# Solar-electric uncrewed surface vessel

**Who and why**
- Ocean survey teams, harbour authorities and coastguards need instruments at sea for weeks. Crewed boats cost too much for that, and buoys cannot move.
- The product is a small autonomous boat that runs on solar-electric power, carries a customer's payload, and reports by radio and satellite.

**Volume and cost**
- 100 boats a year.
- Unit cost of at most €30,000 without payload. Tooling is to be paid off over the first 200 boats.

**Payload**
- 30 kg in at least 70 litres, kept dry.
- Four connections, each with data and at least 25 W at 24 V.
- One payload probe can reach the water.

**Performance**
- Cruise at 2 knots; sprint at 4 knots.
- Five days at cruise without sun.
- Nominal supply 26 V; continuous electrical rating 800 W.
- Returns upright unaided from any heel, with or without payload.

**Size and handling**
- At most 4.0 m long and 1.2 m wide overall, for a light trailer.
- At most 175 kg ready to launch, without payload.
- Draws at most 0.9 m at sea, loaded. Launches from a ramp in 0.6 m of water.
- One crane hook lifts it with the payload aboard.
- Tall instruments and antennas come off for transport with the hull closed.

**Sensing and signals**
- Cameras see all round.
- Navigation light at least 1.2 m above the water.
- The weather station has the usual marine 1 inch, 14 thread mount.

**Environment**
- Salt water, sun, breaking waves and weed, for months without attention.
- A knock on the bow at 4 knots must not let water in.

**Open**
- Processes and suppliers are the designer's choice.

**Design reasoning**

## What the sea asks

I take 138 kg as the mass budget. Formed plastic shells may bring the boat to about 158 kg by estimate, so I size for 158 kg, or 188 kg loaded.

- **Lift:** twice the weight at the hook.
- **Slam or knockdown:** 3 g on everything fitted.
- **Capsize:** the mast is dragged through water at 3 m/s, which I take as 200 N at its head.
- **Bow knock:** ½ × 188 × 2.06² = 400 J. Over 100 mm of crushed foam that is 4 kN.

## Choices that shape the boat

| Question | Chosen | Rejected, and why |
|---|---|---|
| Righting | Ballast and a free-flooding port wing | Ballast alone: stable upside down (below) |
| Keel | Lifts vertically | Fixed: draws 0.81 m at the ramp. Swinging: its long slot would take room from battery or payload |
| Shells | Formed ASA sheet | Infused glass: lighter, but hours of hand work on every boat work against the cost aim |
| Dark days | Battery and methanol fuel cell | Battery alone: 23 cells, 61 kg, against 33 kg |
| Drive | Direct-drive pod | Inboard motor: a rotating shaft seal in the hull |

The hull is a narrow canoe body, 620 mm wide at the waterline. Its wings carry a 1,020 mm deck with three solar faces.

## Coming back from upside down

Inverted, 0.154 m³ of displacement floats on a deck patch of about 2.6 × 0.85 m. BM = 2.6 × 0.85³ / 12 / 0.154 = 0.86 m. The mass centre is only about 0.37 m from the centre of buoyancy, so the boat would stay there. The 17 kg left under the mass limit, put in the bulb, would lower the mass centre by 17 × 730 / 175 = 71 mm, which is far too little.

So the port wing is walled off and open to the sea. Inverted, it floods through 47 holes of 11 mm under the lid's skirt, and its air leaves by six 20 mm scuppers. The boat then rolls over that side, and the tank drains once upright. I estimate its volume at 49 litres and the smallest righting lever at 11 mm, near 170°, with the keel down.

## A keel that lifts and carries the boat

The steel bulb is 3.3 L × 7.85 = 26 kg. With the boat on its side it loads the fin by 26 × 9.81 × 0.55 = 140 N·m. The fin's section modulus is about 6,000 mm³, so the stress is 23 MPa, or 70 MPa at 3 g.

An M10 screw winds the keel through 510 mm in 340 turns. At about 300 N and a friction of 0.2 in thread and thrust washer it needs about 0.9 N·m, by crank or cordless drill. Its 3° thread angle holds the keel wherever it is left. A cross pin locks the keel down, or raised by 280 or 500 mm.

The lifting loop sits on the keel's head, so the pin also carries hull and payload, 188 kg less the keel's 30 kg: 158 kg × 9.81 × 2 = 3.1 kN. With the load spread over the 34 mm head, between cheeks 38.1 mm apart, M = 3,100 × (38.1/4 − 34/8) = 16 N·m. On a 10 mm pin, 9.9 mm as turned, that would be 172 MPa, against about 205 MPa yield for 316. That would hold only while the cheeks bear at their inner edges; at mid-thickness, 54 mm apart, it would be about 300 MPa. So the pin is 14 mm, 13.9 mm as turned, and sees 109 MPa at mid-thickness. With the keel raised, it bears on the 24 mm fin, and 3,100 × (54/4 − 24/8) = 32.6 N·m gives 123 MPa. But the fin's holes leave the pin 1 mm all round, so the screw's acetal thread could take that load first, and the boat is lifted with the keel down.

## Power for the dark days

- **Sun:** 179 + 2 × 118 = 415 W of panels.
- **Battery:** 7 × 3.7 V × 155 Ah = 4.0 kWh.
- **Fuel cell:** 75 W × 120 h = 9 kWh, from an 11 kWh cartridge.

Over five days that gives 13 kWh / 120 h = 108 W. Computer, radios, sensors, lamp, display, contactors, fan and vent valve take 52 W, which leaves 56 W for propeller, rudder and payload. Four payload connections at 25 W would take 100 W, so they cannot all run through five dark days; how much they must draw then is a question for the buyer.

## Propeller, rudder and camera

The motor gives 3.7 N·m at 1,500 rpm, or 580 W. A pitch of 135 mm advances 3.4 m/s at that speed, which leaves 39 % slip at 4 knots. At the 5 N·m peak the shaft's 11 mm seat sees 19 MPa, before the pin hole's notch effect. Two opposed 6002 bearings take thrust both ways. The blades are swept to shed weed, and a skeg ends 20 mm below their tips.

At 35° of rudder and a mean flow of 2.6 m/s, ½ × 1025 × 2.6² × 0.042 m² × 1.2 = 175 N. It acts about 27 mm behind the stock, so the servo needs 4.7 N·m. It gives 6 N·m rated and 14 peak. A pin meets hard stops at 40°.

The camera's pan and tilt are bought. Its 0.19 kg of moving parts, even 20 mm off axis, need 0.04 N·m of the 0.1 available.

## Mast and arch that unplug

The mast carries the lamp above the whip's base, and the arch spreads the antennas apart. In a capsize, 200 N at the crossbar puts 167 N·m on the deck. The step, 94 mm below, answers with 1.8 kN, so it is bolted to a frame with a rib on each side. Mast and legs end in keyed blind-mate plugs, so one cross bolt frees each tube with the hull shut.

## Pieces at 100 a year

| Pieces | Material | Process, and what it asks |
|---|---|---|
| Hull, deck, lid, hood, payload bay | ASA | Formed: draft and round corners |
| Battery case | PC-ABS V0 | Formed |
| Frames, shelves, transom, stem plate | ASA | Routed flat from sheet |
| Bow cap | Foam | Moulded |
| Fin and strut; two crossbars; trunk | 6063-T6 | Three extrusion dies, the first two shared |
| Pod, mast and arch metalwork | 6061-T6 | Turned, cut or bent; mostly anodised |
| Bulb | Steel S235 | Turned, painted |
| Shafts, keel head, pins | 316 | Turned or cut |
| Rudder head, bushes, keel guides | Acetal | Machined |
| Propeller, rudder blade, collars, caps | PA12 | Powder-printed: no tools |

Formed shells stray by about 2.5 mm a side, so 3 mm of adhesive fills the gap between hull flange and deck lip. Motor, servo, cells, fuel cell, sensors and connectors are bought.

## Cables, hoses and water

Main power runs to starboard and signals to port, through ducts in the frames. One round jacketed cable rises through the flooded strut to a gland in the hull. The bilge pump has its own fuse ahead of the key. The fuel cell's exhaust, the air trap and the mast socket drain overboard through non-return valves. Five zinc anodes guard keel, trunk and pod.

## Order of assembly and service

1. Join frames, shelves and keel trunk on the bench; bond them into the hull.
2. Fit the pod's backing, the outlets and the tank.
3. Bond on the deck, then stem plate, bow cap and transom.
4. Fit keel, pod and rudder.
5. Load battery, electronics, fuel cell and payload bay through the hatch.
6. Screw down the lid; plug in mast and arch.

Once its cable is freed, the pod comes off with four M8 bolts from inside, and the rudder unit with four M6.

## Check against the brief

| Target | Verdict |
|---|---|
| 175 kg | Not shown yet: 138 kg budget, 158 kg estimated with these shells, so 17 kg in hand on an estimate; masses to be summed piece by piece, and the boat to be weighed |
| 4.0 × 1.2 m | Met: 3.57 × 1.02 m |
| Draft 0.9 m; ramp 0.6 m | Draft met by estimated flotation: 0.81 m. Ramp open: 0.53 m with the keel raised 280 mm, and 0.57 m to float off the dolly on the level; the depth on a slope must be worked out, and bearers or pin height changed if it passes 0.6 m; a sloping ramp is to be tried |
| 30 kg, 70 L | Volume met: 77.6 L, with two straps on rails bolted to the floor; that floor is still to be worked out for 30 × 9.81 × 3 = 883 N; dryness to be tested |
| Four connections, probe | Met: 24 V × 1.25 A = 30 W each; through-hull port under a hand hatch |
| 2 and 4 knots; five dark days | To be tested, 4 knots with the motor capped; dark days missed at full payload power |
| 26 V, 800 W | Voltage met by calculation: 7 × 3.7 = 25.9 V. The 800 W hangs on a cap that isn't programmed yet. Uncapped, motor and electronics alone take 28 A × 26 V + 52 W = 780 W, so the computer must cap the motor's lasting draw at 540 W. With electronics, payload, rudder and bilge pump that makes 540 + 52 + 120 + 48 + 31 = 791 W. Converter losses may use up the last 9 W, so the draws must be measured and the cap lowered to suit. 38 A peaks exceed 800 W, which a continuous rating allows while they are short. The cap leaves the propeller about 430 W of the motor's 580 W, which may cost sprint speed |
| Upright from any heel | To be tested in waves, with and without payload |
| One-hook lift | To be proof-tested, with the keel down: at twice the weight the lock pin sees 109 MPa, against about 205 MPa yield, but the keel screw's play or the cheeks' depth must be put right first (below) |
| Tall instruments come off | Met: mast and arch unplug with the hull closed |
| Cameras all round | To be tested: four side cameras and a dome that pans 360°, with mast and arch legs partly in its view |
| Light at 1.2 m | Met: 1.32 m loaded |
| Weather station thread | Met: 1 inch, 14 thread on the arch's ratchet mount |
| Bow knock; months at sea | To be tested |
| €30,000, tooling | Not costed: parts, labour and tooling over 200 boats must be added up before release; formed shells, shared dies and printed fittings serve it |

**Trade-offs, and what they leave open**
- The shells cost about 20 kg against laminate.
- The righting lever is thin, and counts only with the keel down. It must be worked out again from weighed masses, and the tank enlarged if it vanishes in either loading.
- With the keel stowed and payload aboard, metacentric height is about 30 mm by estimate: calm water only. The dolly, which isn't in the model yet, therefore carries the boat with the keel pinned at 280 mm, on bearers 370 mm above the ground. The bulb hangs 330 mm below the hull and clears the ground by 40 mm; the loaded hull, 200 mm deep, floats off in 570 mm of water. That is on the level, so a launch from a sloping ramp must be tried. Less the 3.4 kg of water that the bulb displaces, the keel then gives 30 + 26.6 × 220 / 188 = 61 mm, which an inclining test must confirm.
- With the keel down, its head can rise 0.65 mm before it bears on the lock pin, and 1 mm before it pulls on the keel screw. With less play in the screw, its acetal thread would take the lift first. The floor of the screw's seat stops its flange, so that winding it further down cannot use up that play. The 0.35 mm between the two is thin, and the proof test must confirm it. At twice the weight the cheeks may bend by about 0.4 mm between their screws, so the thread could then take a share of the lift. The screw therefore needs more play, or the cheeks more depth, before that test.

**What comes next** (release waits for all of it)
1. Redraw the screw's play or the cheeks, then proof-test the lift, and check that the pin takes the load before the screw.
2. Draw the dolly, and work out the depth that it needs on a slope. Then incline a loaded boat with its keel at 280 mm, and launch it from the dolly on a ramp.
3. Measure the draws, program the motor's cap at 540 W or less, and ask the buyer how much the payload must draw on dark days. If all four connections must run, the boat needs a larger store of energy, which the model below does not have.
4. Add up masses and cost, and work out the righting lever and the payload floor.

design.py (build123d, millimetres) builds the pieces and their assembly, and ends with product, the parts list, where each made piece names the folder of its shop programs. Part 1 of 7:

FILE: design.py
import functools
import math
from bisect import bisect
from collections import namedtuple

from build123d import *

# x runs to port, y aft from the stem, z up from the bottom of the lowered keel. The design waterline is z = 790.

# ---------------------------------------------------------------- sizes: shells
SEAM_Y, SHOULDER_Y, STERN_Y = 184, 884, 3100
WALL, HULL_WALL = 3.5, 5
BOND, BEDDING = 0.1, 0.18  # thinnest glue line, and sealant under fittings
LIP_Z, SHEER_Z, DECK_Z, LIP_DRAFT, PLUG_EASE = 1054, 1076, 1186, 1.3, 11.7
GAP = 3  # the formed shells stray by 0.5 %, 2.5 mm a side; so much is left for adhesive between them, and round what stands in them
RIM_Z, RIM_FOOT, RIM_DRAFT, RIM_EASE, RIM_PLUG_EASE = 1069, 1052, 3, 14, 15  # the wing turns up into a bonding flange, inside the deck's lip
PAD_W, PAD_RAMP = 120, 12  # pads on the frames' edges set the gap under the deck
HALF_BEAM = 510
SIDE_SLOPE, FORE_SLOPE, WING_SLOPE = 21, 9, 15
BROW_Y = 832  # where the foredeck levels out
# Polygons with eased corners: y, value, half length of the easing.
SHEER = [(30, 14, 0), (296, 108, 86), (778, HALF_BEAM, 100), (3400, HALF_BEAM, 0)]
CROWN = [(0, DECK_Z - BROW_Y * math.tan(math.radians(FORE_SLOPE)), 0), (BROW_Y, DECK_Z, 18), (3400, DECK_Z, 0)]
# Hull lines: y, keel z, bilge x, rise of the bilge, knuckle x, slope of the wing, easing of the knuckle. The waterline is 620 wide amidships, so that the boat keeps 30 mm of metacentric height with keel stowed and payload aboard
LINES = [(120, 700, 28, 69, 35, 76, 3), (184, 684, 46, 93, 53, 68, 3), (270, 667, 62, 113, 78, 44, 5), (400, 646, 80, 132, 118, 24, 20), (640, 624, 114, 165, 170, 16, 40),
         (880, 614, 164, 180, 217, WING_SLOPE, 30), (1270, 607, 256, 180, 282, WING_SLOPE, 32), (1600, 605, 294, 175, 315, WING_SLOPE, 28), (1900, 606, 302, 170, 322, WING_SLOPE, 24),
         (2150, 627, 302, 155, 322, WING_SLOPE, 22), (2500, 675, 293, 130, 315, WING_SLOPE, 20), (2700, 709, 277, 122, 308, WING_SLOPE, 20), (3100, 785, 214, 144, 295, WING_SLOPE, 20),
         (3200, 804, 197, 146, 292, WING_SLOPE, 20)]
# Stem, from the forefoot up: share of the bow cap's seam, y, z, nose radius.
STEM = [(0.02, 14, 732, 3), (0.08, 5, 738, 7), (0.16, 1, 751, 10), (0.3, 0, 790, 12), (0.53, 0, 860, 12), (0.69, 4, 920, 12), (0.86, 13, 985, 12), (1, 24, 1036, 12)]
TRANSOM_CAP, TRANSOM_PLUG = 4, 6  # of the stem plate too
TRANSOM_POCKETS = [(-148, 1028, 166, 262), (0, 1040, 100, 238), (148, 1028, 166, 262)]  # x, z, width, height
SHELL_END = STERN_Y - TRANSOM_CAP
TRANSOM_IN = SHELL_END - TRANSOM_PLUG
BOW_CAP_Y = SEAM_Y - TRANSOM_CAP
# Righting tank: the port wing is walled off and open to the sea. Upside down it floods through the deck, and the boat rolls over that side and comes up; upright it drains under the wing
TANK_Y, TANK_T, TANK_X, TANK_KNEE_Z, TANK_FOOT = (975, 2900), 2, 212, 1070, (350, 375)
FLOOD_X, FLOOD_D, FLOOD_PITCH, FLOOD_HOLES = 224, 11, 40, 47  # under the lid's skirt
SCUPPER_D, SCUPPERS = 20, ((387, 1100), (387, 1700), (387, 2300), (387, 2880), (460, 1400), (460, 2880))

COAMING_W, COAMING_T = 21, 10  # round the hatch
HATCH_X, HATCH_Y = 196, (960, 3060)
LID_X, LID_Y, LID_Z, LID_SKIRT, LID_DRAFT = 232, (921, 3108), 1203.5, 16, 8
GASKET, GASKET_STOP = 6, 4  # the foam as cut, and the spacers that the lid is screwed down on
TRUNK_SCREWS, LID_SLOT_W = (118, 140), 100  # hold the lid down round the keel; the slot lifts clear over the lock pin
LID_RIB, LID_RIB_STEPS = (380, 32), (-4, -3, 0, 1, 2, 3, 4)  # deck beams, in line with the lid's screws
LID_KNOB_AT = (172, 944)
LID_SCREW_X, LID_SCREW_PITCH, LID_SCREWS_A_SIDE = 207, 200, 11
LID_END_SCREW_X, LID_END_SCREW_Y = 100, (949, 3071)
PANEL_T, SIDE_PANEL, TOP_PANEL = 2.5, (256, 2166), (400, 2106)
SIDE_PANEL_X = 360
HOOD_Y, HOOD_HALF, HOOD_RISE = (470, 812), (112, 212), 11
HOOD_VENT_AT, HOOD_VENT, HOOD_VENT_PITCH = (40, 45), (4, 3), 9
INTAKE_X = 112  # the fuel cell's air inlet under the hood, and its trap
SHOULDER_AT, SHOULDER_PANEL, SHOULDER_TURN = (-292, 698), (216, 104), 27
STRAP_ENDS = ((340, 622), (453, 785))
STRAP_BACKING, STRAP_BACKING_T = (25, 13, 37), 7  # past each screw, outboard and inboard of them; its thickness at the screws
CLAM_AT = (262, 884)
BOW_RAIL_Y, BOW_RAIL_SPAN, BOW_RAIL_H, ROD = 288, 160, 34, 9.525
HANDLE_X, HANDLE_Y, HANDLE_L, HANDLE_H, HANDLE_W, HANDLE_SPAN = 477, (1035, 2316), 190, 60, 22, 164
HANDLE_GRIP, HANDLE_PLATE, HANDLE_PLATE_T = 12, (30, 24), 4.76  # screwed from outside, into tapped plates that are bonded inside the wing
OUTLET_AT = (715, 885)
SIDE_DRAINS_AT = ((863, 905), (750, 905))  # y, z on the port side: the drains of the air intake's trap and of the mast's socket
DRAINS_AT = ((-300, 1000), (260, 884))  # the fuel cell's exhaust and the battery's vent
SENSOR_Y, SENSOR_D = 1926, 42  # the payload's way to the water

# ---------------------------------------------------------------- sizes: frames and equipment
FRAME_T, SHELF_T, FRAME_TOP = 6, 8, 1169
MAST_FRAME_Y, BAY_FRAME_Y = 912, 2552
RIB_X, RIB_W, LIMBER = 58, 60, 40  # ribs beside the mast's step; notches that let the bilge drain to the pump
TAB_X, TAB_W, TAB_SLOT = {"mast": 110, "fore": 170, "aft": 170, "bay": 110}, 50, 11  # the shelves' tabs lie in slots of the frames
STRINGER_TOP = (800, 830)  # beside the pod's backing plate, at the bay frame and at the transom
DUCT_X, DUCT_Z, DUCT_D = 215, 930, 50  # cable ways, power to starboard and signals to port
HOSE_Z, MAST_DUCT, SOLAR_DUCT = 1060, (39, 985), (262, 1122)
BATTERY_X, BATTERY_Y, BATTERY_SHELF_Z, BATTERY_WALL = -12, 1270, 772, 3  # to starboard, against the weight of the tank's wall
BATTERY_TUB, BATTERY_FLANGE = (162, 580, 125), (232, 618)  # floor inside and depth; flange
CELL, CELLS, CELL_POLE_X, POLE_H = (148, 79, 103), 7, 55, 5
CELL_PAD, END_PLATE_T, BAND = (2, 1.5), 4.76, (16, 0.5)  # pads, free and squeezed, take up the cells' swelling; bands hold the stack between two plates
CELL_PITCH = CELL[1] + CELL_PAD[1]
BATTERY_LID_T, POST_H, POST_X, POST_PITCH = 3, 30, 107, 270
BATTERY_TOP = BATTERY_SHELF_Z + BATTERY_WALL
TRAY, TRAY_T = (372, 610), 4.76
TRAY_Z = BATTERY_TOP + BATTERY_LID_T + POST_H + TRAY_T
FUEL_CELL, FUEL_CELL_AT, FUEL_CELL_FEET, MOUNT_H = (188, 433, 278), (-64, 1156), (210, 330), 20
CARTRIDGE, CARTRIDGE_AT, CRADLE_H = (230, 193, 318), (40, 1476), 50
CASE, CASE_AT, SHEET_T = (130, 300, 56), (121, 1122), 1.52
BOARD, BOARD_HOLES, BOARD_T, BOARD_Y, STANDOFF_H = (116, 144), (108, 136), 1.6, 62, 8
CASE_GASKET, BAY_GASKET = (3, 2), 1.5  # free and squeezed
MODULE, MODULE_HOLES, MODULE_Y = (96, 56), (86, 46), (-46, -108)
BAY_Y, BAY_FLOOR_Z, BAY_WALL, BAY_LID_T = 2184, 728, 2.5, 3
BAY_TUB, BAY_FLANGE = (294, 660, 365), (384, 726)  # 77.6 litres
LASHING_RAIL, LASHING_T, LASHING_X = (34, 30, 600), 3.04, 102  # an angle's two legs and length, and its inboard edge
LASHING_BOLT_X, LASHING_PITCH, LASHING_Y, LASHING_SLOT = 116, 280, 220, (28, 5, 17)  # the straps' slots: length, width, height
BAY_HATCH = (100, 112, 128)  # hand hole over the sensor port: bore, spigot, flange
BAY_TOP = BAY_FLOOR_Z + BAY_WALL + BAY_TUB[2]
TUB_DRAFT = 3

# ---------------------------------------------------------------- sizes: keel
KEEL_Y, KEEL_TRAVEL = 1700, 510
KEEL_LAUNCH = 280  # pinned at this height for the dolly, ramps and shallows, the bulb is 50 below the propeller at the loaded trim, and takes the ground first
KEEL_STOWED = 500  # pinned for transport, 10 short of its stop
JACK_Y, JACK_D, JACK_L = 94, 10, 550  # a self-locking screw, turned by a crank or a cordless drill, winds the keel up and down in the upper guide's thread
JACK_HEAD, JACK_FLANGE, JACK_WASHER, JACK_SEAT, JACK_PLAY = (14, 21), (19, 3), 1, 6, 1  # its head's journal and top, from the keel head's underside; its play is more than the lock pin's, which so takes the lift
FIN_NOTCH = (183, JACK_L)  # the fin's tail is cut back to this chord where it never comes out below the trunk, to make room for the screw
CHORD, FOIL_T, FOIL_WALL = 200, 24, 2.5
FOIL_PORTS, FOIL_WAY = (35, 105, 150), 70  # screw ports, and the void for the cable, from the leading edge
KEEL_FLAT_Z = 610  # a flat on the bottom
TRUNK, TRUNK_WALL, TRUNK_PORTS = (46, 222), 2.5, (54, 180)
TRUNK_FLANGE, TRUNK_FLANGE_T, TRUNK_ANODE_Y = (106, 300), 4.76, 136
GUIDE, LOWER_GUIDE, GUIDE_T, GUIDE_PLUG = (136, 236), (84, 236), 10, 24
GUIDE_GASKET = (1.5, 1.2)  # free and squeezed
KEEL_TOP = DECK_Z + BEDDING + GUIDE_T
BULB_R, BULB_NOSE, BULB_BODY, BULB_TAIL = 50, -350, (-230, 10), 210  # along its axis, from the middle of the fin; it lies forward to trim the boat
KEEL_FOOT = KEEL_FLAT_Z - BOND - GUIDE_T - KEEL_TRAVEL
BULB_FLAT = KEEL_FOOT - BULB_R
KEEL_HEAD, KEEL_HEAD_T, LOOP_SPAN, LOOP_H = (34, 210), 12.7, 58, 82
LOCK_D, LOCK_Y, LOCK_PLAY = 14, -12, 0.4  # the pin lies over the lowered keel's head, or through the raised fin
LOCK_Z = KEEL_TOP + KEEL_HEAD_T + LOCK_PLAY + LOCK_D / 2
CHEEK_T, CHEEK_H, CHEEK_LUG = 15.88, 12, 13

# ---------------------------------------------------------------- sizes: pod, along its axis from the housing's front
POD_Y, POD_Z = 2600, 490
POD_D, POD_L, POD_BORE, POD_FLAT, POD_CAVITY = 95, 208, 85.05, 45.8, 58
SPIGOT_D, SPIGOT_L, POD_SCREW_IN = 84.95, 22, 7
RELIEF, RELIEF_L = 1, 11  # bore and spigot are so much wider a side at the screws, so that the O-rings pass their holes untouched
RING_GROOVE_D, RING_GROOVE_W, RING_GROOVE_IN = 82, 2.65, 17
WEB = (112, 128)
BEARING, BEARING_SEAT = (15, 32, 9), 31.98  # 6002 in an N7 bore
STATOR_Z, STATOR_D, STACK, GAP_D, AIR_GAP, ROTOR_BORE = 142, 85, 36, 63, 0.6, 51
LEAD_R, LEAD_D, HALL_WAY = 23.5, 10.8, (55, 4)  # ways through the web for the phases, and for the Hall lead (angle, diameter)
POD_CABLE_D, POD_CABLE_WAY = 12, 15
TAIL_Z, TAIL_END, NOSE_L = POD_L - SPIGOT_L, 272, 62
SEAL = (12, 22, 7)
SHAFT_D, SHAFT, SHAFT_THREAD = BEARING[0], (116, 334), 20
SEAL_TRACK, PROP_SEAT_D = (200, 273), 11  # the shaft steps down twice: no ring is pressed over the seals' track, and no lip is drawn over the pin's hole
HUB_PIN_Z, DRIVE_PIN_Z, PIN_D = 135, 279, 4
PROP_D, PROP_PITCH, PROP_HUB, PROP_Z = 240, 135, (36, 42), 276
RUN_FLAT_Z, RUN_SLOPE = 714, 10  # a flat on the rising bottom
FOOT, FOOT_T, FOOT_BOLTS, BACKING_T = (90, 220), 15.88, (62, 170), 9.53
BACKING_BORE = 8.5  # close round the bolts, so that the lips of their bonded seals bear on the plate all round
SKEG = [(40, 58, 132, 26), (90, 88, 102, 17), (140, 128, 62, 9)]  # below the axis, nose, chord, thickness; it ends 20 below the propeller's tip
SKEG_SCREW_Z, SKEG_GRIP, POD_ANODE_Z = (84, 118), 11, 39
SKEG_SLEEVE = (6.4, 8, 11, 1)  # takes the screw's preload off the nylon: bore, body, flange and its thickness
STRUT_Y = POD_Y + 2
STRUT_L = RUN_FLAT_Z - FOOT_T / math.cos(math.radians(RUN_SLOPE)) - POD_Z - POD_FLAT  # at half chord

# ---------------------------------------------------------------- sizes: rudder
STOCK_AFT, HEAD_Z = 40, 905
RUDDER_HEAD, HEAD_REBATE, COWL_H, COWL_WALL = (68, 74, 124), 10, 95, 3
STOCK_D, STOCK, STOCK_PINS = 17, (-14, -290), (-20, -160, -240)  # from the head's top
HEAD_POCKET, STOP_R, RUDDER_STOP, RUDDER_RANGE = (28.1, 28), 25, 40, 35
STOP_PIN_D, STOP_PIN_L = 5, 35  # joins coupling and stock, and holds the stalled servo at the hard stops
BUSH, BUSH_FLANGE, COUPLING = (21, 16), (27, 2), (26, 22)
SERVO_HOLES, HEAD_BOLTS, HEAD_BOLTS_Z = 44, (44, 66), -57
SERVO_LEAD_D, COWL_WAY = 6, 16  # the servo's plug passes the cowl's hole
BLADE_TOP, BLADE_SPAN = -133, 296

# ---------------------------------------------------------------- sizes: mast and arch
MAST_Y, TUBE_D, TUBE_WALL = 880, 38.1, 2.1
SOCKET_D, SOCKET_BORE, SOCKET_FLOOR, SOCKET_TOP, SOCKET_DEPTH, MAST_PIN_Z = 47.5, 38.5, 10, 1204, 150, 1196
CONNECTOR_THREAD, CONNECTOR_FLANGE, CONNECTOR_NOSE, CONNECTOR_PLUG = (24, 12), 3, (20, 13), (33.7, 16, 30)  # mast and legs plug in as they are pushed home
BOOT_H, BOOT_BORE, BOOT_SQUEEZE = 8, 36, 1.5  # a V-ring, stretched over the tube; its lip presses on the face that the tube enters
BAR_CHORD, BAR_T, BAR_DECK, BAR_LINE = 150, 42, 1.8, 70
BAR_WALL = [(0, 1.8), (12, 1.8), (32, 4.2), (92, 4.2), (114, 1.8), (150, 1.8)]  # along the belly, which is thick where it is tapped
MAST_BAR_Z, MAST_BAR_L, ARCH_BAR_Y, ARCH_BAR_Z, ARCH_BAR_L = 2044, 444, 3415, 1480, 866
CAP_T, CAP_PLUG, CAP_SCREW, CAP_LENS = 6, 16, (8, 14), (56, -21)
COLLAR_H, COLLAR_SEAT = 82, 48  # below the crossbar's top
WHIP_X, MAST_STUB_X, LAMP_POST_H, WHIP_H = -160, 176, 64, 886
LAMP_SPIGOT, LAMP_SCREW_Y, LAMP_FOOT = (16, 24), 20, 8
LIDAR_Z, LIDAR_OUT = 1408, 82
ARCH_PITCH, ARCH_LINE, ANTENNA_POST_H = 128, 56, 46  # the antennas stand on a grid
WEATHER_GLAND_AT, STALK_L, STALK_LEAD_Z = (70, 20), 283, 76
DOME_Y, DOME_Z, DOME_D, DOME_CENTRE, DOME_TILT = 3336, 1437, 124, 70, 20
WING_PLATE, WING_PLATE_T = ((248, 1025), (484, 1049), (484, 1081), (248, 1160)), 4.76
WING_SCREWS, WING_SOCKET = ((268, 1046), (268, 1132), (400, 1076)), (310, 1104)
LEG_X, LEG_Z, LEG_RUN, LEG_RISE, LEG_R, LEG_BEND, LEG_LEAN = 452, 1069, 142, 420, 114, 60.5, 12.5
LEG_SPIGOT, SPIGOT_BORE, LEG_COLLAR, LEG_PIN, LEG_SEAT = (33.7, 55), 22.5, 3, 28, 34
SPIGOT_FLAT = 10  # on the stud, from its axis: it sets the cross hole's angle in the wing plate

MIN, MAX = (Align.CENTER, Align.CENTER, Align.MIN), (Align.CENTER, Align.CENTER, Align.MAX)
X, Y, Z = Vector(1, 0, 0), Vector(0, 1, 0), Vector(0, 0, 1)
SIDES = (1, -1)  # port, starboard


# ---------------------------------------------------------------- drawing aids
def tan(degrees):
    return math.tan(math.radians(degrees))


def polar(r, degrees):
    return r * math.cos(math.radians(degrees)), r * math.sin(math.radians(degrees))


def at(x=0.0, y=0.0, z=0.0, up=Z, along=None):
    """A place whose z axis is up, and whose x axis is as near along as it can be."""
    up = Vector(up).normalized()
    along = Vector(along) if along is not None else Y if abs(up.X) > 0.9 else X
    return Location(Plane((x, y, z), along - up * along.dot(up), up))


def below(place, depth):
    """The place on the far side of a wall, facing the other way."""
    return place * at(z=-depth, up=-Z)


def lifted(places, height):
    return [place * Pos(0, 0, height) for place in places]


def corners(w, l, z=0.0, up=Z):
    return [at(i * w / 2, j * l / 2, z, up) for j in (-1, 1) for i in (-1, 1)]


def axis_of(place):
    return Plane(place).z_dir


def section(*points):
    """Half the section of a round piece, from (r, z)."""
    return Face(Wire.make_polygon([(r, 0, z) for r, z in points]))


def outline(points, radius=0.0):
    face = Face(Wire.make_polygon([(x, y, 0) for x, y in points]))
    face = face if face.normal_at().Z > 0 else -face
    return face.fillet_2d(radius, face.vertices()) if radius else face


def rounded(w, l, radius, y=0.0):
    return outline([(-w / 2, y - l / 2), (w / 2, y - l / 2), (w / 2, y + l / 2), (-w / 2, y + l / 2)], radius)


# A drilled hole: full diameter d to depth; tapped to thread; sink is a countersink's diameter. A flat one is a counterbore.
Bore = namedtuple("Bore", "place d depth tap thread pitch sink flat ream", defaults=(0, 0, 0, 0, False, False))
COARSE = {3: 0.5, 4: 0.7, 5: 0.8, 6: 1, 8: 1.25, 10: 1.5}


def plain(places, d, depth, **more):
    return [Bore(place, d, depth, **more) for place in places]


def tapped(places, size, thread, pitch=None):
    pitch = pitch or COARSE[size]
    return [Bore(place, round(size - pitch, 1), thread + 3 * pitch, size, thread, pitch) for place in places]


def cutters(bores, above=2.0):
    """What the holes take out of a piece."""
    out = []
    for b in bores:
        r, mouth = b.d / 2, (b.tap or b.d) / 2
        top = [(b.sink / 2, above), (b.sink / 2, 0), (mouth, mouth - b.sink / 2)] if b.sink else [(mouth, above)]
        step = [(mouth, -b.thread), (r, -b.thread)] if b.tap else []
        out.append(b.place * Solid.revolve(section((0, above), *top, *step, (r, -b.depth), (0, -b.depth - (0 if b.flat else 0.3 * b.d))), 360, Axis.Z))
    return out


def mound(face, draft, height, radius):
    """A drafted boss that hangs from its flat top, with that top's edge rounded."""
    with BuildPart() as boss:
        extrude(face, amount=height, dir=-Z, taper=-draft)
        fillet(boss.faces().sort_by(Axis.Z)[-1].edges(), radius)
    return boss.part


def strip_bends(points, t):
    """The straight runs and the turns (degrees, upward positive) of a strip whose underside goes through points, bent at an inside radius of one thickness."""
    legs = [Vector(b) - Vector(a) for a, b in zip(points, points[1:])]
    turns = [math.degrees(math.atan2(a.cross(b).Z, a.dot(b))) for a, b in zip(legs, legs[1:])]
    taken = [0, *((2 * t if turn > 0 else t) * tan(abs(turn) / 2) for turn in turns), 0]
    return [leg.length - a - b for leg, a, b in zip(legs, taken, taken[1:])], turns


def strip_section(points, t):
    """That strip's section in the xz plane, starting at the origin."""
    runs, turns = strip_bends(points, t)
    here, heading, skins = Vector(), 0, ([], [])
    for run, turn in zip(runs, [*turns, 0]):
        way, up = Vector(polar(1, heading)), Vector(polar(1, heading + 90))
        for skin, start in zip(skins, (here, here + up * t)):
            skin.append(Edge.make_line(start, start + way * run))
        here += way * run
        if turn:
            centre = Axis(here + up * (2 * t if turn > 0 else -t), Z)
            for skin, start in zip(skins, (here, here + up * t)):
                skin.append(Edge.make_three_point_arc(*(centre.position + (start - centre.position).rotate(Axis.Z, turn * k / 2) for k in range(3))))
            here, heading = skins[0][-1].end_point(), heading + turn
    return Plane.XZ * Face(Wire([*skins[0], Edge.make_line(here, here + up * t), *skins[1][::-1], Edge.make_line(Y * t, Vector())]))


# ---------------------------------------------------------------- the lines of hull and deck
def eased(table, y):
    value = table[0][1] + (table[1][1] - table[0][1]) / (table[1][0] - table[0][0]) * (y - table[0][0])
    for a, b, c in zip(table, table[1:], table[2:]):
        turn, past, ease = (c[1] - b[1]) / (c[0] - b[0]) - (b[1] - a[1]) / (b[0] - a[0]), y - b[0], b[2]
        value += turn * (0 if past < -ease else past if past > ease else (past + ease) ** 2 / (4 * ease))
    return value


def fair(table, y):
    """The table's row at y, on curves that pass through its rows and never overshoot them."""
    k = min(max(bisect([row[0] for row in table], y) - 1, 0), len(table) - 2)

    def slope(i, c):
        p, q = ((table[j + 1][c] - table[j][c]) / (table[j + 1][0] - table[j][0]) for j in (max(i - 1, 0), min(i, len(table) - 2)))
        return 2 * p * q / (p + q) if p * q > 0 else 0

    h = table[k + 1][0] - table[k][0]
    t = (y - table[k][0]) / h
    return [(1 + 2 * t) * (1 - t) ** 2 * table[k][c] + t * (1 - t) ** 2 * h * slope(k, c) + t * t * (3 - 2 * t) * table[k + 1][c] + t * t * (t - 1) * h * slope(k + 1, c) for c in range(1, len(table[0]))]


def blend(a, corner, b, length):
    return [corner + (a - corner).normalized() * length, corner, corner + (b - corner).normalized() * length]


HULL_BENDS, DECK_BENDS = (1, 4, 7), (2, 5)  # the points of a half section that are corners of a rounded bend


def spread(y):
    """A width square to the sheer is this much more across the boat."""
    return math.hypot(1, (eased(SHEER, y + 1) - eased(SHEER, y - 1)) / 2)


def rim(y):
    """The outside of the hull's bonding flange at its top, where the deck's lip has begun to turn in."""
    return eased(SHEER, y) - (WALL + GAP + 1) * spread(y)


def hull_half(y, end=RIM_Z, heel=RIM_EASE):
    """Half a section of the hull: bottom, bilge, side, knuckle, wing and bonding flange."""
    keel, bilge, rise, knuckle, wing, soft = fair(LINES, y)
    tip, lean = rim(y) - (RIM_Z - RIM_FOOT) * tan(RIM_DRAFT), tan(RIM_DRAFT)
    knuckle_z = RIM_FOOT - (tip - knuckle) * tan(wing)
    a, b, k, w, e = (Vector(x, y, z) for x, z in ((0, keel), (bilge, keel), (knuckle, knuckle_z), (tip, RIM_FOOT), (rim(y) + (end - RIM_Z) * lean, end)))
    return [a, b, b + (k - b).normalized() * rise, *blend(b, k, w, soft), *blend(k, w, e, heel * math.cos(math.radians(wing))), e]


def deck_half(y, end=LIP_Z, soft=10.8):
    """Half a section of the deck: crown, crease, side slope, sheer and lip."""
    sheer, crown, lean = eased(SHEER, y), eased(CROWN, y), tan(LIP_DRAFT) * spread(y)
    inward = (SHEER_Z - LIP_Z) * lean
    a, c, e, lip = (Vector(x, y, z) for x, z in ((0, crown), (sheer - (crown - SHEER_Z) / tan(SIDE_SLOPE), crown), (sheer - inward, SHEER_Z + inward * tan(SIDE_SLOPE)), (sheer + (LIP_Z - end) * lean, end)))
    return [a, *blend(a, c, e, 4.5), *blend(c, e, lip, soft), lip]


def inset(half, y, wall, **more):
    """The half section that lies wall inside the skin, measured square to it."""
    points, before, after = half(y, **more), half(y - 1, **more), half(y + 1, **more)
    normals = [Vector(a.Z - b.Z, 0, b.X - a.X).normalized() * (1 if half is hull_half else -1) for a, b in zip(points, points[1:])]
    out = []
    for i, p in enumerate(points):
        m, n, drift = normals[max(i - 1, 0)], normals[min(i, len(normals) - 1)], (after[i] - before[i]) / 2
        d, e, c = wall * math.hypot(1, m.dot(drift)), wall * math.hypot(1, n.dot(drift)), m.dot(n)
        out.append(p + (m * d if c > 0.9999 else (m * (d - c * e) + n * (e - c * d)) / (1 - c * c)))
    return out


def bend(a, corner, b):
    turn = math.radians((corner - a).get_angle(b - corner))
    pull = 4 / 3 * math.tan(turn / 4) / math.tan(turn / 2)
    return Edge.make_bezier(a, a + (corner - a) * pull, b + (corner - b) * pull, b)


def ring(points, bends, halved=False):
    """The whole section from its port half. A halved one starts in the middle of the line that closes it."""
    spans, i = [], 0
    while i < len(points) - 1:
        spans.append(points[i:i + (3 if i + 1 in bends else 2)])
        i += len(spans[-1]) - 1
    other = [[Vector(-p.X, p.Y, p.Z) for p in span[::-1]] for span in spans[::-1]]
    both = other + spans if 1 in bends else [*other[:-1], [other[-1][0], spans[0][1]], *spans[1:]]
    both = [[(both[0][0] + both[-1][-1]) / 2, both[0][0]], *both] if halved else both
    return Wire([*(Edge.make_line(*s) if len(s) == 2 else bend(*s) for s in both), Edge.make_line(both[-1][-1], both[0][0])])


FORE_STATIONS = [200, 220, 245, 270, 300, 330, 360, 385, 420, 470, 530, 590, 645, 680, 715, 750, 785, 812, 826, 838, 852, 868, SHOULDER_Y]
HULL_STATIONS = [192, 205, *FORE_STATIONS[1:16], *range(775, 901, 25), 940, *range(1000, 3001, 125)]
FOOT_PLACE = at(0, STRUT_Y + CHORD / 2, RUN_FLAT_Z) * Rot(RUN_SLOPE, 0, 0)


@functools.cache
def hull_body(wall=0.0, past=0.0):
    """The hull as one solid, or the room that lies wall inside it and runs past its open ends. That room's corner at the flange is a little rounder."""
    heel = RIM_PLUG_EASE if wall > 0 else RIM_EASE
    with BuildPart() as body:
        add(Solid.make_loft([ring(inset(hull_half, y, wall, end=RIM_Z + past, heel=heel), HULL_BENDS, halved=True) for y in (SEAM_Y - past, *HULL_STATIONS, SHELL_END + past)]))
        for flat_place in (at(z=KEEL_FLAT_Z), FOOT_PLACE):
            split(bisect_by=Plane(flat_place).offset(wall))
    return body.part


def deck_ring(y, wall, past):
    """The plug's corner at the sheer is a little rounder than the deck's outside asks."""
    return ring(inset(deck_half, y, wall, end=LIP_Z - past, **({"soft": PLUG_EASE} if wall > 0 else {})), DECK_BENDS)


@functools.cache
def foredeck_body(wall=0.0, past=0.0):
    return Solid.make_loft([deck_ring(y, wall, past) for y in [SEAM_Y - past / 2, *FORE_STATIONS]])


@functools.cache
def deck_body(wall=0.0, past=0.0):
    aft = Solid.extrude(Face(deck_ring(SHOULDER_Y, wall, past)), Y * (SHELL_END + past / 2 - SHOULDER_Y))
    return foredeck_body(wall, past).fuse(aft)


def girth(y, wall=0.0, steps=24):
    """Points up the bilge and the side."""
    p = inset(hull_half, y, wall)
    bilge = bend(*p[:3])
    return [*(bilge.position_at(k / steps) for k in range(steps + 1)), p[3]]


def breadth(y, z, wall=0.0):
    points = girth(y, wall, 120)
    a, b = next((a, b) for a, b in zip(points, points[1:]) if b.Z >= z)
    return a.X + (b.X - a.X) * (z - a.Z) / (b.Z - a.Z)


def bottom_inside(x, y):
    """The height of the bilge's inside."""
    points = girth(y, HULL_WALL, 60)
    a, b = next((a, b) for a, b in zip(points, points[1:]) if b.X >= x)
    return a.Z + (b.Z - a.Z) * (x - a.X) / (b.X - a.X)


def wing_inside(x, y):
    """The height of the glue line on the wing's inside."""
    a, b = inset(hull_half, y, HULL_WALL + BOND)[5:7]
    return a.Z + (b.Z - a.Z) * (x - a.X) / (b.X - a.X)


def on_deck(x, y, along=X):
    def height(u, v):
        return min(eased(CROWN, v), SHEER_Z + (eased(SHEER, v) - abs(u)) * tan(SIDE_SLOPE))

    return at(x, y, height(x, y), (height(x - 1, y) - height(x + 1, y), height(x, y - 1) - height(x, y + 1), 2), along)


def under_wing(x, y):
    def height(u, v):
        knuckle, edge = hull_half(v)[4:8:3]
        return edge.Z + (edge.Z - knuckle.Z) * (abs(u) - edge.X) / (edge.X - knuckle.X)

    return at(x, y, height(x, y), (height(x + 1, y) - height(x - 1, y), height(x, y + 1) - height(x, y - 1), -2), Y)


def on_side(side, y, z):
    return at(side * breadth(y, z), y, z, (2 * side, breadth(y - 1, z) - breadth(y + 1, z), breadth(y, z - 1) - breadth(y, z + 1)), Y)


def flat(wire):
    """A section across the boat, laid in the xy plane: x stays x, and z becomes y."""
    face = Plane.XZ.offset(-wire.vertices()[0].Y).to_local_coords(Face(wire))
    return face if face.normal_at().Z > 0 else -face


def pad(a, b):
    """Halfway along an edge that runs inboard under the deck, a pad rises across the gap."""
    way = (b - a).normalized()
    up = Vector(way.Z, 0, -way.X) * (GAP - BOND)
    return [(a + b) / 2 + way * s + up * high for s, high in ((-PAD_W / 2 - PAD_RAMP, 0), (-PAD_W / 2, 1), (PAD_W / 2, 1), (PAD_W / 2 + PAD_RAMP, 0))]


def wing_tip(y, under):
    """A plate's end inside the sheer: its corner on the wing, with that gap under it, and its corner under the deck."""
    hull, deck = inset(hull_half, y, HULL_WALL + under), inset(deck_half, y, WALL + GAP)
    return [a + (b - a) * ((rim(y) - HULL_WALL - RIM_PLUG_EASE + GAP - a.X) / (b.X - a.X)) for a, b in (hull[5:7], deck[3:5])]


def frame_outline(y, plug=False):
    """What fits inside the shells at y, with the gap all round. A frame lies on the wings and carries the deck on its pads; the transom's plug touches neither."""
    under = GAP if plug else BOND
    hull, loose, deck = inset(hull_half, y, HULL_WALL + under), inset(hull_half, y, HULL_WALL + GAP), inset(deck_half, y, WALL + GAP)
    low, high = wing_tip(y, under)
    points = [*loose[:4], *hull[4:6], low, high, *([] if plug else pad(high, deck[3])), *deck[3:0:-1]]
    return flat(ring(points, (1, 4, len(points) - 2)))


# ---------------------------------------------------------------- foil and crossbar sections
def foil_half(s, chord=CHORD, thick=FOIL_T, edge=1.0):
    """Half the thickness of a four-digit foil, s behind its nose; edge is half its blunt trailing edge."""
    u = s / chord
    return 5 * (thick - 0.6 * edge) * (0.2969 * math.sqrt(u) - 0.126 * u - 0.3516 * u ** 2 + 0.2843 * u ** 3 - 0.1036 * u ** 4) + edge * u


def foil(chord=CHORD, thick=FOIL_T, edge=1.0):
    """The foil's outline, with its nose at the origin and its chord along y."""
    side = [(foil_half(s, chord, thick, edge), s, 0) for s in (chord * (k / 10) ** 2 for k in range(11))]
    points = [*side[:0:-1], *((-x, s, 0) for x, s, _ in side)]
    return Wire([Edge.make_spline(points, parameters=list(range(21))), Edge.make_line(points[-1], points[0])])


@functools.cache
def foil_section():
    """The extrusion that keel and strut share."""
    ends = (5, *(s + k * (3.4 + FOIL_WALL + 0.5) for s in FOIL_PORTS for k in (-1, 1)), 180)
    with BuildSketch() as sketch:
        add(Face(foil()))
        for a, b in zip(ends[::2], ends[1::2]):
            side = [(foil_half(s) - FOIL_WALL * (1.3 if s < 10 else 1), s) for s in (a + (b - a) * k / 4 for k in range(5))]
            with BuildSketch(mode=Mode.SUBTRACT) as void:
                with BuildLine():
                    for way in SIDES:
                        Spline(*[(way * x, s) for x, s in side])
                    for x, s in side[::4]:
                        Line((x, s), (-x, s))
                make_face()
                fillet(void.vertices(), 1)
        with Locations(*[(0, s) for s in FOIL_PORTS]):
            Circle(3.4, mode=Mode.SUBTRACT)
    return sketch.sketch.face()


BAR_BELLY = [((0, -4), (0, -28), (22, -BAR_T), (58, -BAR_T)), ((58, -BAR_T), (95, -BAR_T), (125, -24), (BAR_CHORD, -3))]


@functools.cache
def bar_outline():
    """The crossbars' section, flat on top: x from the leading edge aft, y up from the top."""
    with BuildSketch() as sketch:
        with BuildLine():
            for points in BAR_BELLY:
                Bezier(*points)
            Polyline((BAR_CHORD, -3), (BAR_CHORD, 0), (4, 0))
            RadiusArc((4, 0), (0, -4), -4)
        make_face()
    return sketch.sketch.face()


def belly_points(inside, steps=8, walled=False):
    curves = [Edge.make_bezier(*points) for points in BAR_BELLY]
    places = [(curves[0], k / steps) for k in range(steps)] + [(curves[1], k / steps) for k in range(steps + 1)]
    return [c.position_at(t) + Z.cross(c.tangent_at(t)) * (inside + walled * fair(BAR_WALL, c.position_at(t).X)[0]) for c, t in places]


def bar_room(inside, top, walled=False):
    """The section that lies inside the belly, or inside its wall, up to top, with a round tail."""
    points = [p for p in belly_points(inside, 120, walled) if p.Y < top - 2.4]
    points = [points[round(k * (len(points) - 1) / 16)] for k in range(17)]
    nose, tail = points[0], points[-1]
    floor = [Edge.make_three_point_arc(*points[k:k + 3]) for k in range(0, len(points) - 1, 2)] if walled else [Edge.make_spline(points)]
    edges = [*floor, Edge.make_three_point_arc(tail, (tail.X + 0.6, (tail.Y + top) / 2), (tail.X - 0.5, top)), Edge.make_line((tail.X - 0.5, top), (nose.X + 2.4, top)),
             Edge.make_three_point_arc((nose.X + 2.4, top), (nose.X + 0.7, top - 0.7), nose)]
    return Face(Wire(edges))


def belly(s):
    points = belly_points(0, 60)
    a, b = next((a, b) for a, b in zip(points, points[1:]) if b.X >= s)
    return a.Y + (b.Y - a.Y) * (s - a.X) / (b.X - a.X)


def on_belly(x, s):
    return at(x, s, belly(s), (0, belly(s + 1) - belly(s - 1), -2))


def bar_stock(gap=BOND):
    """What a fitting leaves free for the crossbar."""
    points = belly_points(-gap)
    rim = [points[-1], points[-1] + Y * 20, points[0] + Y * 20, points[0]]
    return Solid.extrude(Plane.YZ.offset(-ARCH_BAR_L) * Face(Wire([Edge.make_spline(points), *(Edge.make_line(a, b) for a, b in zip(rim, rim[1:]))])), X * 2 * ARCH_BAR_L)


# ---------------------------------------------------------------- places
BOAT = Location()
LID_MID = (HATCH_Y[0] + HATCH_Y[1]) / 2
LID = at(z=BEDDING)  # it stands on the coaming, which is bedded on the deck
LID_SCREWS = [*(at(side * LID_SCREW_X, LID_MID + (k - (LID_SCREWS_A_SIDE - 1) / 2) * LID_SCREW_PITCH, LID_Z) for side in SIDES for k in range(LID_SCREWS_A_SIDE)),
              *(at(side * LID_END_SCREW_X, y, LID_Z) for y in LID_END_SCREW_Y for side in SIDES)]
LID_KEEL_SCREWS = [at(0, KEEL_Y, LID_Z) * c for c in corners(*TRUNK_SCREWS)]
SIDE_PANELS = [on_deck(side * SIDE_PANEL_X, (LID_Y[0] + STERN_Y) / 2) for side in SIDES]
TOP_LEAD = at(150, 985, LID_Z)
LID_RIBS = [LID * at(0, LID_MID + k * LID_SCREW_PITCH + FRAME_T / 2, LID_Z - WALL - BOND, -Y) for k in LID_RIB_STEPS]
LID_KNOBS = [LID * at(side * LID_KNOB_AT[0], LID_KNOB_AT[1], LID_Z) for side in SIDES]
TANK_TOP = DECK_Z - WALL - BOND - TANK_T
TANK_WALL = [(HATCH_X + 2, TANK_TOP), (TANK_X, TANK_TOP), (TANK_X, TANK_KNEE_Z), *((x, wing_inside(x, TANK_Y[0])) for x in TANK_FOOT)]  # its dry face: x, z
TANK_ENDS = (TANK_Y[0] - BOND, TANK_Y[1] + BOND + FRAME_T)  # their aft faces
CLAMS = [on_deck(side * CLAM_AT[0], CLAM_AT[1]) for side in SIDES]
HOOD = on_deck(0, HOOD_Y[0])
HOOD_L = (HOOD_Y[1] - HOOD_Y[0]) / math.cos(math.radians(FORE_SLOPE))
HOOD_SCREWS = [at(side * (HOOD_HALF[0] + (HOOD_HALF[1] - HOOD_HALF[0]) * s / HOOD_L - 14), s) for s in (14, HOOD_L / 2, HOOD_L - 14) for side in SIDES]
HOOD_LIFT, HOOD_STAND = 1.5, 2  # its margin's underside, in the piece and above the deck: air gets in under the skirt
PATCH, AIR_INLET = HOOD * at(0, 150), HOOD * at(INTAKE_X, 278)
SHOULDER_WAY = Vector(*polar(1, 90 + SHOULDER_TURN))
SHOULDER = on_deck(*SHOULDER_AT, SHOULDER_WAY)


def on_shoulder(along, across):
    p = (SHOULDER * Pos(along, across)).position
    return on_deck(p.X, p.Y, SHOULDER_WAY)


SHOULDER_T = 7
KEY, DISPLAY, STOP, VENT = on_shoulder(56, -8), on_shoulder(-36, 8), on_shoulder(-88, 14), on_shoulder(64, 26)
SHOULDER_HOLES = [(KEY, 19), (DISPLAY, 12), (STOP, 12), (VENT, 12)]
STRAP_FEET = [on_deck(side * x, y, Vector(side * (u - x), v - y)) for side in SIDES for (x, y), (u, v) in (STRAP_ENDS, STRAP_ENDS[::-1])]
STRAPS = [at(*(a.position + b.position) / 2, axis_of(a) + axis_of(b), b.position - a.position) for a, b in (STRAP_FEET[:2], STRAP_FEET[2:])]
BOW_RAIL = on_deck(0, BOW_RAIL_Y)
BOW_RAIL_FEET = [at(0, side * BOW_RAIL_SPAN / 2) for side in SIDES]
HANDLES = [under_wing(side * HANDLE_X, y) for side in SIDES for y in HANDLE_Y]
HANDLE_FEET = [at(side * HANDLE_SPAN / 2, up=-Z) for side in SIDES]
HANDLE_BOLTS = [h * f for h in HANDLES for f in HANDLE_FEET]
OUTLET, DRAINS = on_side(-1, *OUTLET_AT), [*(under_wing(*p) for p in DRAINS_AT), *(on_side(1, *p) for p in SIDE_DRAINS_AT)]
SENSOR_PORT = at(0, SENSOR_Y, KEEL_FLAT_Z, -Z)

# A frame lies in its own xy plane, with its aft face at z = 0 and its fore face at z = FRAME_T.
FRAME_AFT = {"mast": MAST_FRAME_Y + FRAME_T, "fore": KEEL_Y - TRUNK[1] / 2, "aft": KEEL_Y + TRUNK[1] / 2 + FRAME_T, "bay": BAY_FRAME_Y + FRAME_T}
FRAME = {name: at(0, y, 0, -Y) for name, y in FRAME_AFT.items()}


def on_fore_face(x, z):
    return at(x, z, FRAME_T)


def on_aft_face(x, z):
    return at(x, z, 0, -Z)


def ears(span, height=0.0):
    return [at(side * span / 2, 0, height) for side in SIDES]


EAR_T, STEP_T, STEP_Z, TRAP_Z, TRACKER_X = 4, 8, 1092, 1060, 130
TRACKER_SPAN, TRAP_SPAN, PUMP_SPAN, PROBE_SPAN, CONTROLLER_SPAN, STEP_SPAN = 128, 84, 90, 36, 118, 76
FAN_SIZE, FAN_HOLES, FAN_BORE = (92, 25), 82.5, 84  # a standard 92 mm fan
TRACKERS = [on_aft_face(TRACKER_X, z) for z in (960, 1035, 1110)]
INTAKE, FAN = on_fore_face(INTAKE_X, TRAP_Z), on_aft_face(-112, 865)
MAST_STEP, PUMP, PROBE, CONTROLLER = on_fore_face(0, STEP_Z), on_aft_face(-85, 684), on_fore_face(80, 675), on_aft_face(-70, DUCT_Z)
STEP_BOLTS = [MAST_STEP * e for e in ears(STEP_SPAN)]
FRAME_SCREWS = {  # into brass inserts, each at the face that it enters
    "mast": [*(p * e for p in TRACKERS for e in ears(TRACKER_SPAN)), *(INTAKE * e for e in ears(TRAP_SPAN))],
    "fore": [*(PUMP * e for e in ears(PUMP_SPAN)), *(FAN * c for c in corners(FAN_HOLES, FAN_HOLES))],
    "aft": [PROBE * e for e in ears(PROBE_SPAN)], "bay": [CONTROLLER * e for e in ears(CONTROLLER_SPAN)]}

BATTERY = at(BATTERY_X, BATTERY_Y, BATTERY_TOP)
POSTS = [at(side * POST_X, k * POST_PITCH) for k in (-1, 0, 1) for side in SIDES]
CELL_TOP = CELL[2] - BATTERY_TUB[2]
CELL_PLACES = [at(0, (k - (CELLS - 1) / 2) * CELL_PITCH, -BATTERY_TUB[2], along=X * (-1) ** k) for k in range(CELLS)]
CELL_MID, STACK_L = CELL_TOP - CELL[2] / 2, CELLS * CELL_PITCH + CELL_PAD[1]
CELL_PADS = [at(0, (k - CELLS / 2) * CELL_PITCH - CELL_PAD[0] / 2, CELL_MID, Y) for k in range(CELLS + 1)]
END_PLATES = [at(0, side * STACK_L / 2, CELL_MID, Y * side) for side in SIDES]
BANDS = [at(z=CELL_MID + side * CELL[2] / 4) for side in SIDES]
BUSBAR_W, BUSBAR_T, BUSBAR_END, BUSBAR_HUMP = 20, 1.9, 10, (14, 8, 9)  # the hump gives as the cells swell: half its foot, half its top, its height
BUSBAR_LINE = [(side * x, z) for side, way in zip((-1, 1), SIDES) for x, z in ((CELL_PITCH / 2 + BUSBAR_END, 0), (BUSBAR_HUMP[0], 0), BUSBAR_HUMP[1:])[::way]]
BUSBARS = [at(-(-1) ** k * CELL_POLE_X, (k - (CELLS - 1) / 2) * CELL_PITCH - BUSBAR_END, CELL_TOP + POLE_H, along=Y) for k in range(CELLS - 1)]
BUSBAR_HOLES = [at(BUSBAR_END + k * CELL_PITCH, 0, BUSBAR_T) for k in range(2)]
LUGS = [at(side * CELL_POLE_X, -side * (CELLS - 1) / 2 * CELL_PITCH, CELL_TOP + POLE_H) for side in SIDES]  # minus, plus
BATTERY_POLES = [at(-38, y, BATTERY_LID_T) for y in (275, 170)]  # plus, minus
POLE_WAY = 32  # holes over them in tray and cradle: with the cartridge out, a socket spanner reaches both

BATTERY_VENT, VENT_BARB = at(42, -272, BATTERY_LID_T), at(0, -22, 14, -Y)
VENT_WAY = (BATTERY_X + BATTERY_VENT.position.X, BATTERY_TOP + BATTERY_LID_T + VENT_BARB.position.Z, 16)  # through the mast frame

TRAY_AT = at(0, BATTERY_Y, TRAY_Z)
MOUNTS = [at(*FUEL_CELL_AT, TRAY_Z) * c for c in corners(*FUEL_CELL_FEET)]
CRADLE = at(*CARTRIDGE_AT, TRAY_Z)
CRADLE_SIZE = (CARTRIDGE[0] + 10, CARTRIDGE[1] + 5, CRADLE_H)
CRADLE_HOLES = corners(60, 130)
STRAP_X, WEBBING = CRADLE_SIZE[0] / 2 + 2, (25, 1.5)
CASE_PLACE = at(*CASE_AT, TRAY_Z)
CASE_POSTS = corners(CASE[0] - 18, CASE[1] - 18)
ENTRY, ENTRY_WAYS, ENTRY_PITCH = (98, 22), 7, 13  # cut-out in the case's aft wall
ENTRY_PLACE = at(0, CASE[1] / 2, 32, Y)
BOARD_PLACE, MODULE_PLACES = at(0, BOARD_Y, STANDOFF_H), [at(0, y, STANDOFF_H) for y in MODULE_Y]
TERMINAL_ROW, PAYLOAD_ROW, BOARD_TERMINALS = 50, 24, [(k - ENTRY_WAYS // 2) * ENTRY_PITCH for k in (0, 1, 3, 4)]  # supply, foredeck, payload, aft
MODULE_PLUG = (5, -64)  # on the power board
BOARD_SCREWS = [BOARD_PLACE * c for c in corners(*BOARD_HOLES)] + [m * c for m in MODULE_PLACES for c in corners(*MODULE_HOLES)]
CONTACTORS, FUSE = [at(-136, y, TRAY_Z) for y in (1474, 1412)], at(-136, 1538, TRAY_Z)  # main, drive
SWITCHGEAR_SPAN = 76
SWITCHGEAR_SCREWS = [p * e for p in (*CONTACTORS, FUSE) for e in ears(SWITCHGEAR_SPAN)]
TRAY_WAY = (100, 1325, 64)  # x, y and diameter of the way down through the tray

BAY = at(0, BAY_Y, BAY_TOP)
BAY_LID_HOLES = [at(side * (BAY_FLANGE[0] / 2 - 9), k * 226) for k in (-1.5, -0.5, 0.5, 1.5) for side in SIDES]
BAY_FLOOR_HOLES = [at(side * LASHING_BOLT_X, k * LASHING_PITCH, -BAY_TUB[2]) for k in (-1, 0, 1) for side in SIDES]
LASHING_RAILS = [at(side * LASHING_X, 0, -BAY_TUB[2], along=X * side) for side in SIDES]
LASHING_LINE = [(0, 0), (LASHING_RAIL[0], 0), LASHING_RAIL[:2]]
LASHING_HOLES = [at(LASHING_BOLT_X - LASHING_X, k * LASHING_PITCH, LASHING_T) for k in (-1, 0, 1)]
LASHINGS = [at(0, side * LASHING_Y, -BAY_TUB[2]) for side in SIDES]
HAND_HATCH = at(0, SENSOR_Y - BAY_Y, -BAY_TUB[2])
BAY_PORT_H, BAY_GLAND = 200, HAND_HATCH * at(-83)
BAY_PORTS = [at(BAY_TUB[0] / 2 + BAY_PORT_H * tan(TUB_DRAFT), y, BAY_PORT_H - BAY_TUB[2], (-1, 0, tan(TUB_DRAFT))) for y in (-260, -200, -140, -80)]

KEEL = at(0, KEEL_Y - CHORD / 2)
KEEL_PORTS = FOIL_PORTS[::2]
LOCK_GRIP = TRUNK_PORTS[0] + CHEEK_T
LOCK = at(LOCK_GRIP / 2, KEEL_Y + LOCK_Y, LOCK_Z, X)
CHEEKS = [at(side * TRUNK_PORTS[0] / 2 - CHEEK_T / 2, KEEL_Y, KEEL_TOP, X) for side in SIDES]  # a cheek's y axis points up
CHEEK_SCREWS = [at(side * TRUNK_PORTS[1] / 2, CHEEK_H, CHEEK_T / 2, Y) for side in SIDES]
GUIDES = [at(0, KEEL_Y, KEEL_TOP - GUIDE_T), at(0, KEEL_Y, KEEL_FLAT_Z - BOND, -Z, -X)]


def trunk_ports(z=0.0, up=Z):
    """Four at the corners, and one in the middle of each side."""
    return [*corners(*TRUNK_PORTS, z, up), *(at(side * TRUNK_PORTS[0] / 2, 0, z, up) for side in SIDES)]


GUIDE_HOLES = trunk_ports(GUIDE_T)
BULB = at(0, KEEL_Y, BULB_R, Y, -X)  # its y axis points up
BULB_GRIP = 45
BULB_BOLTS = [at(0, BULB_FLAT - BULB_GRIP, s - CHORD / 2, -Y) for s in KEEL_PORTS]
ANODE_SEAT = 29  # spot-faced, and left bare
KEEL_ANODES = [at(0, BULB_FLAT - 4, s, Y) for s in (-170, -215)]  # sunk, so that they clear the hull
HEAD_PLATE, JACK, TRUNK_ANODE = at(0, KEEL_Y, KEEL_TOP), at(0, KEEL_Y + JACK_Y, KEEL_TOP), at(0, KEEL_Y + TRUNK_ANODE_Y, KEEL_FLAT_Z, -Z)
JACK_FOOT, JACK_THREAD, JACK_PIN_Z = -JACK_WASHER - JACK_FLANGE[1], 10, KEEL_HEAD_T + JACK_PLAY + PIN_D / 2
HEAD_SCREWS = [at(0, s - CHORD / 2, KEEL_HEAD_T) for s in KEEL_PORTS]

POD = at(0, POD_Y, POD_Z, Y, -X)  # its y axis points up
POD_SCREWS = [at(*polar(POD_D / 2, a), z, (*polar(1, a), 0), Z) for z in (POD_SCREW_IN, POD_L - POD_SCREW_IN) for a in (30, 150, 270)]
POD_RINGS = [at(z=RING_GROOVE_IN), at(z=POD_L - RING_GROOVE_IN)]
TIE_RODS = FOIL_PORTS[:2]
STRUT_TOP = {s: FOOT_PLACE.inverse() * at(0, STRUT_Y + s, POD_Z + POD_FLAT + STRUT_L + (s - CHORD / 2) * tan(RUN_SLOPE)) for s in (*TIE_RODS, FOIL_WAY)}  # upright places under the foot
FOOT_WAY = STRUT_TOP[FOIL_WAY].position.Y
TIE_POCKET, TIE_SEAT, ANODE_AT = 19, 5, at(29, 20, -FOOT_T, -Z)
TIE_NUTS = lifted([STRUT_TOP[s] for s in TIE_RODS], TIE_SEAT)
STRUT_GLAND = at(0, POD_FLAT, STRUT_Y - POD_Y + FOIL_WAY, Y)
POD_ANODE = at(0, 2.5 - POD_D / 2, POD_ANODE_Z, -Y)
SKEG_HOLES = [at(0, -POD_D / 2, z, -Y) for z in SKEG_SCREW_Z]

RUDDER = at(0, STERN_Y + STOCK_AFT, HEAD_Z)
HEAD_MID = RUDDER_HEAD[1] / 2 - STOCK_AFT
HEAD_BOLT_HOLES = [at(i * HEAD_BOLTS[0] / 2, -STOCK_AFT, HEAD_BOLTS_Z + j * HEAD_BOLTS[1] / 2, -Y) for i in SIDES for j in SIDES]
COWL_SCREWS = [at(side * RUDDER_HEAD[0] / 2, 0, -HEAD_REBATE / 2, X * side) for side in SIDES]
BUSHES = [at(z=-HEAD_POCKET[1]), at(z=-RUDDER_HEAD[2], up=-Z)]
TRANSOM = at(0, STERN_Y, 0, -Y)
PLATE_T = 3.04  # backing plates


def on_wing_plate(side, x, z):
    return at(side * x, STERN_Y + WING_PLATE_T, z, Y)


WING_BOLTS = [on_wing_plate(side, *p) for side in SIDES for p in WING_SCREWS]
WING_SOCKETS = [on_wing_plate(side, *WING_SOCKET) for side in SIDES]
WING_STACK = WING_PLATE_T + TRANSOM_CAP + TRANSOM_PLUG
# A leg starts along its own y axis, and bends toward its z axis.
LEGS = [at(side * LEG_X, STERN_Y + WING_PLATE_T + LEG_COLLAR, LEG_Z) * Rot(0, -side * LEG_LEAN, 0) for side in SIDES]
SPIGOTS = [leg * at(0, -LEG_COLLAR, 0, Y) for leg in LEGS]
LEG_END = Pos(0, LEG_RUN, 0) * Rot(LEG_BEND - 90, 0, 0) * Pos(0, 0, LEG_RISE)
LEG_BOLTS = [leg * at(side * TUBE_D / 2, LEG_PIN, 0, X * side) for leg, side in zip(LEGS, SIDES)]

MAST_BAR, ARCH_BAR = at(0, MAST_Y - BAR_LINE, MAST_BAR_Z), at(0, ARCH_BAR_Y, ARCH_BAR_Z)
MAST_FOOT = SOCKET_TOP - SOCKET_DEPTH
MAST_BOLT = at(SOCKET_D / 2, MAST_Y, MAST_PIN_Z, X)
LIDAR = at(0, MAST_Y, LIDAR_Z)
CLAMP_EAR, CLAMP_Y, CLAMP_Z = 7, 29, (8, 46)
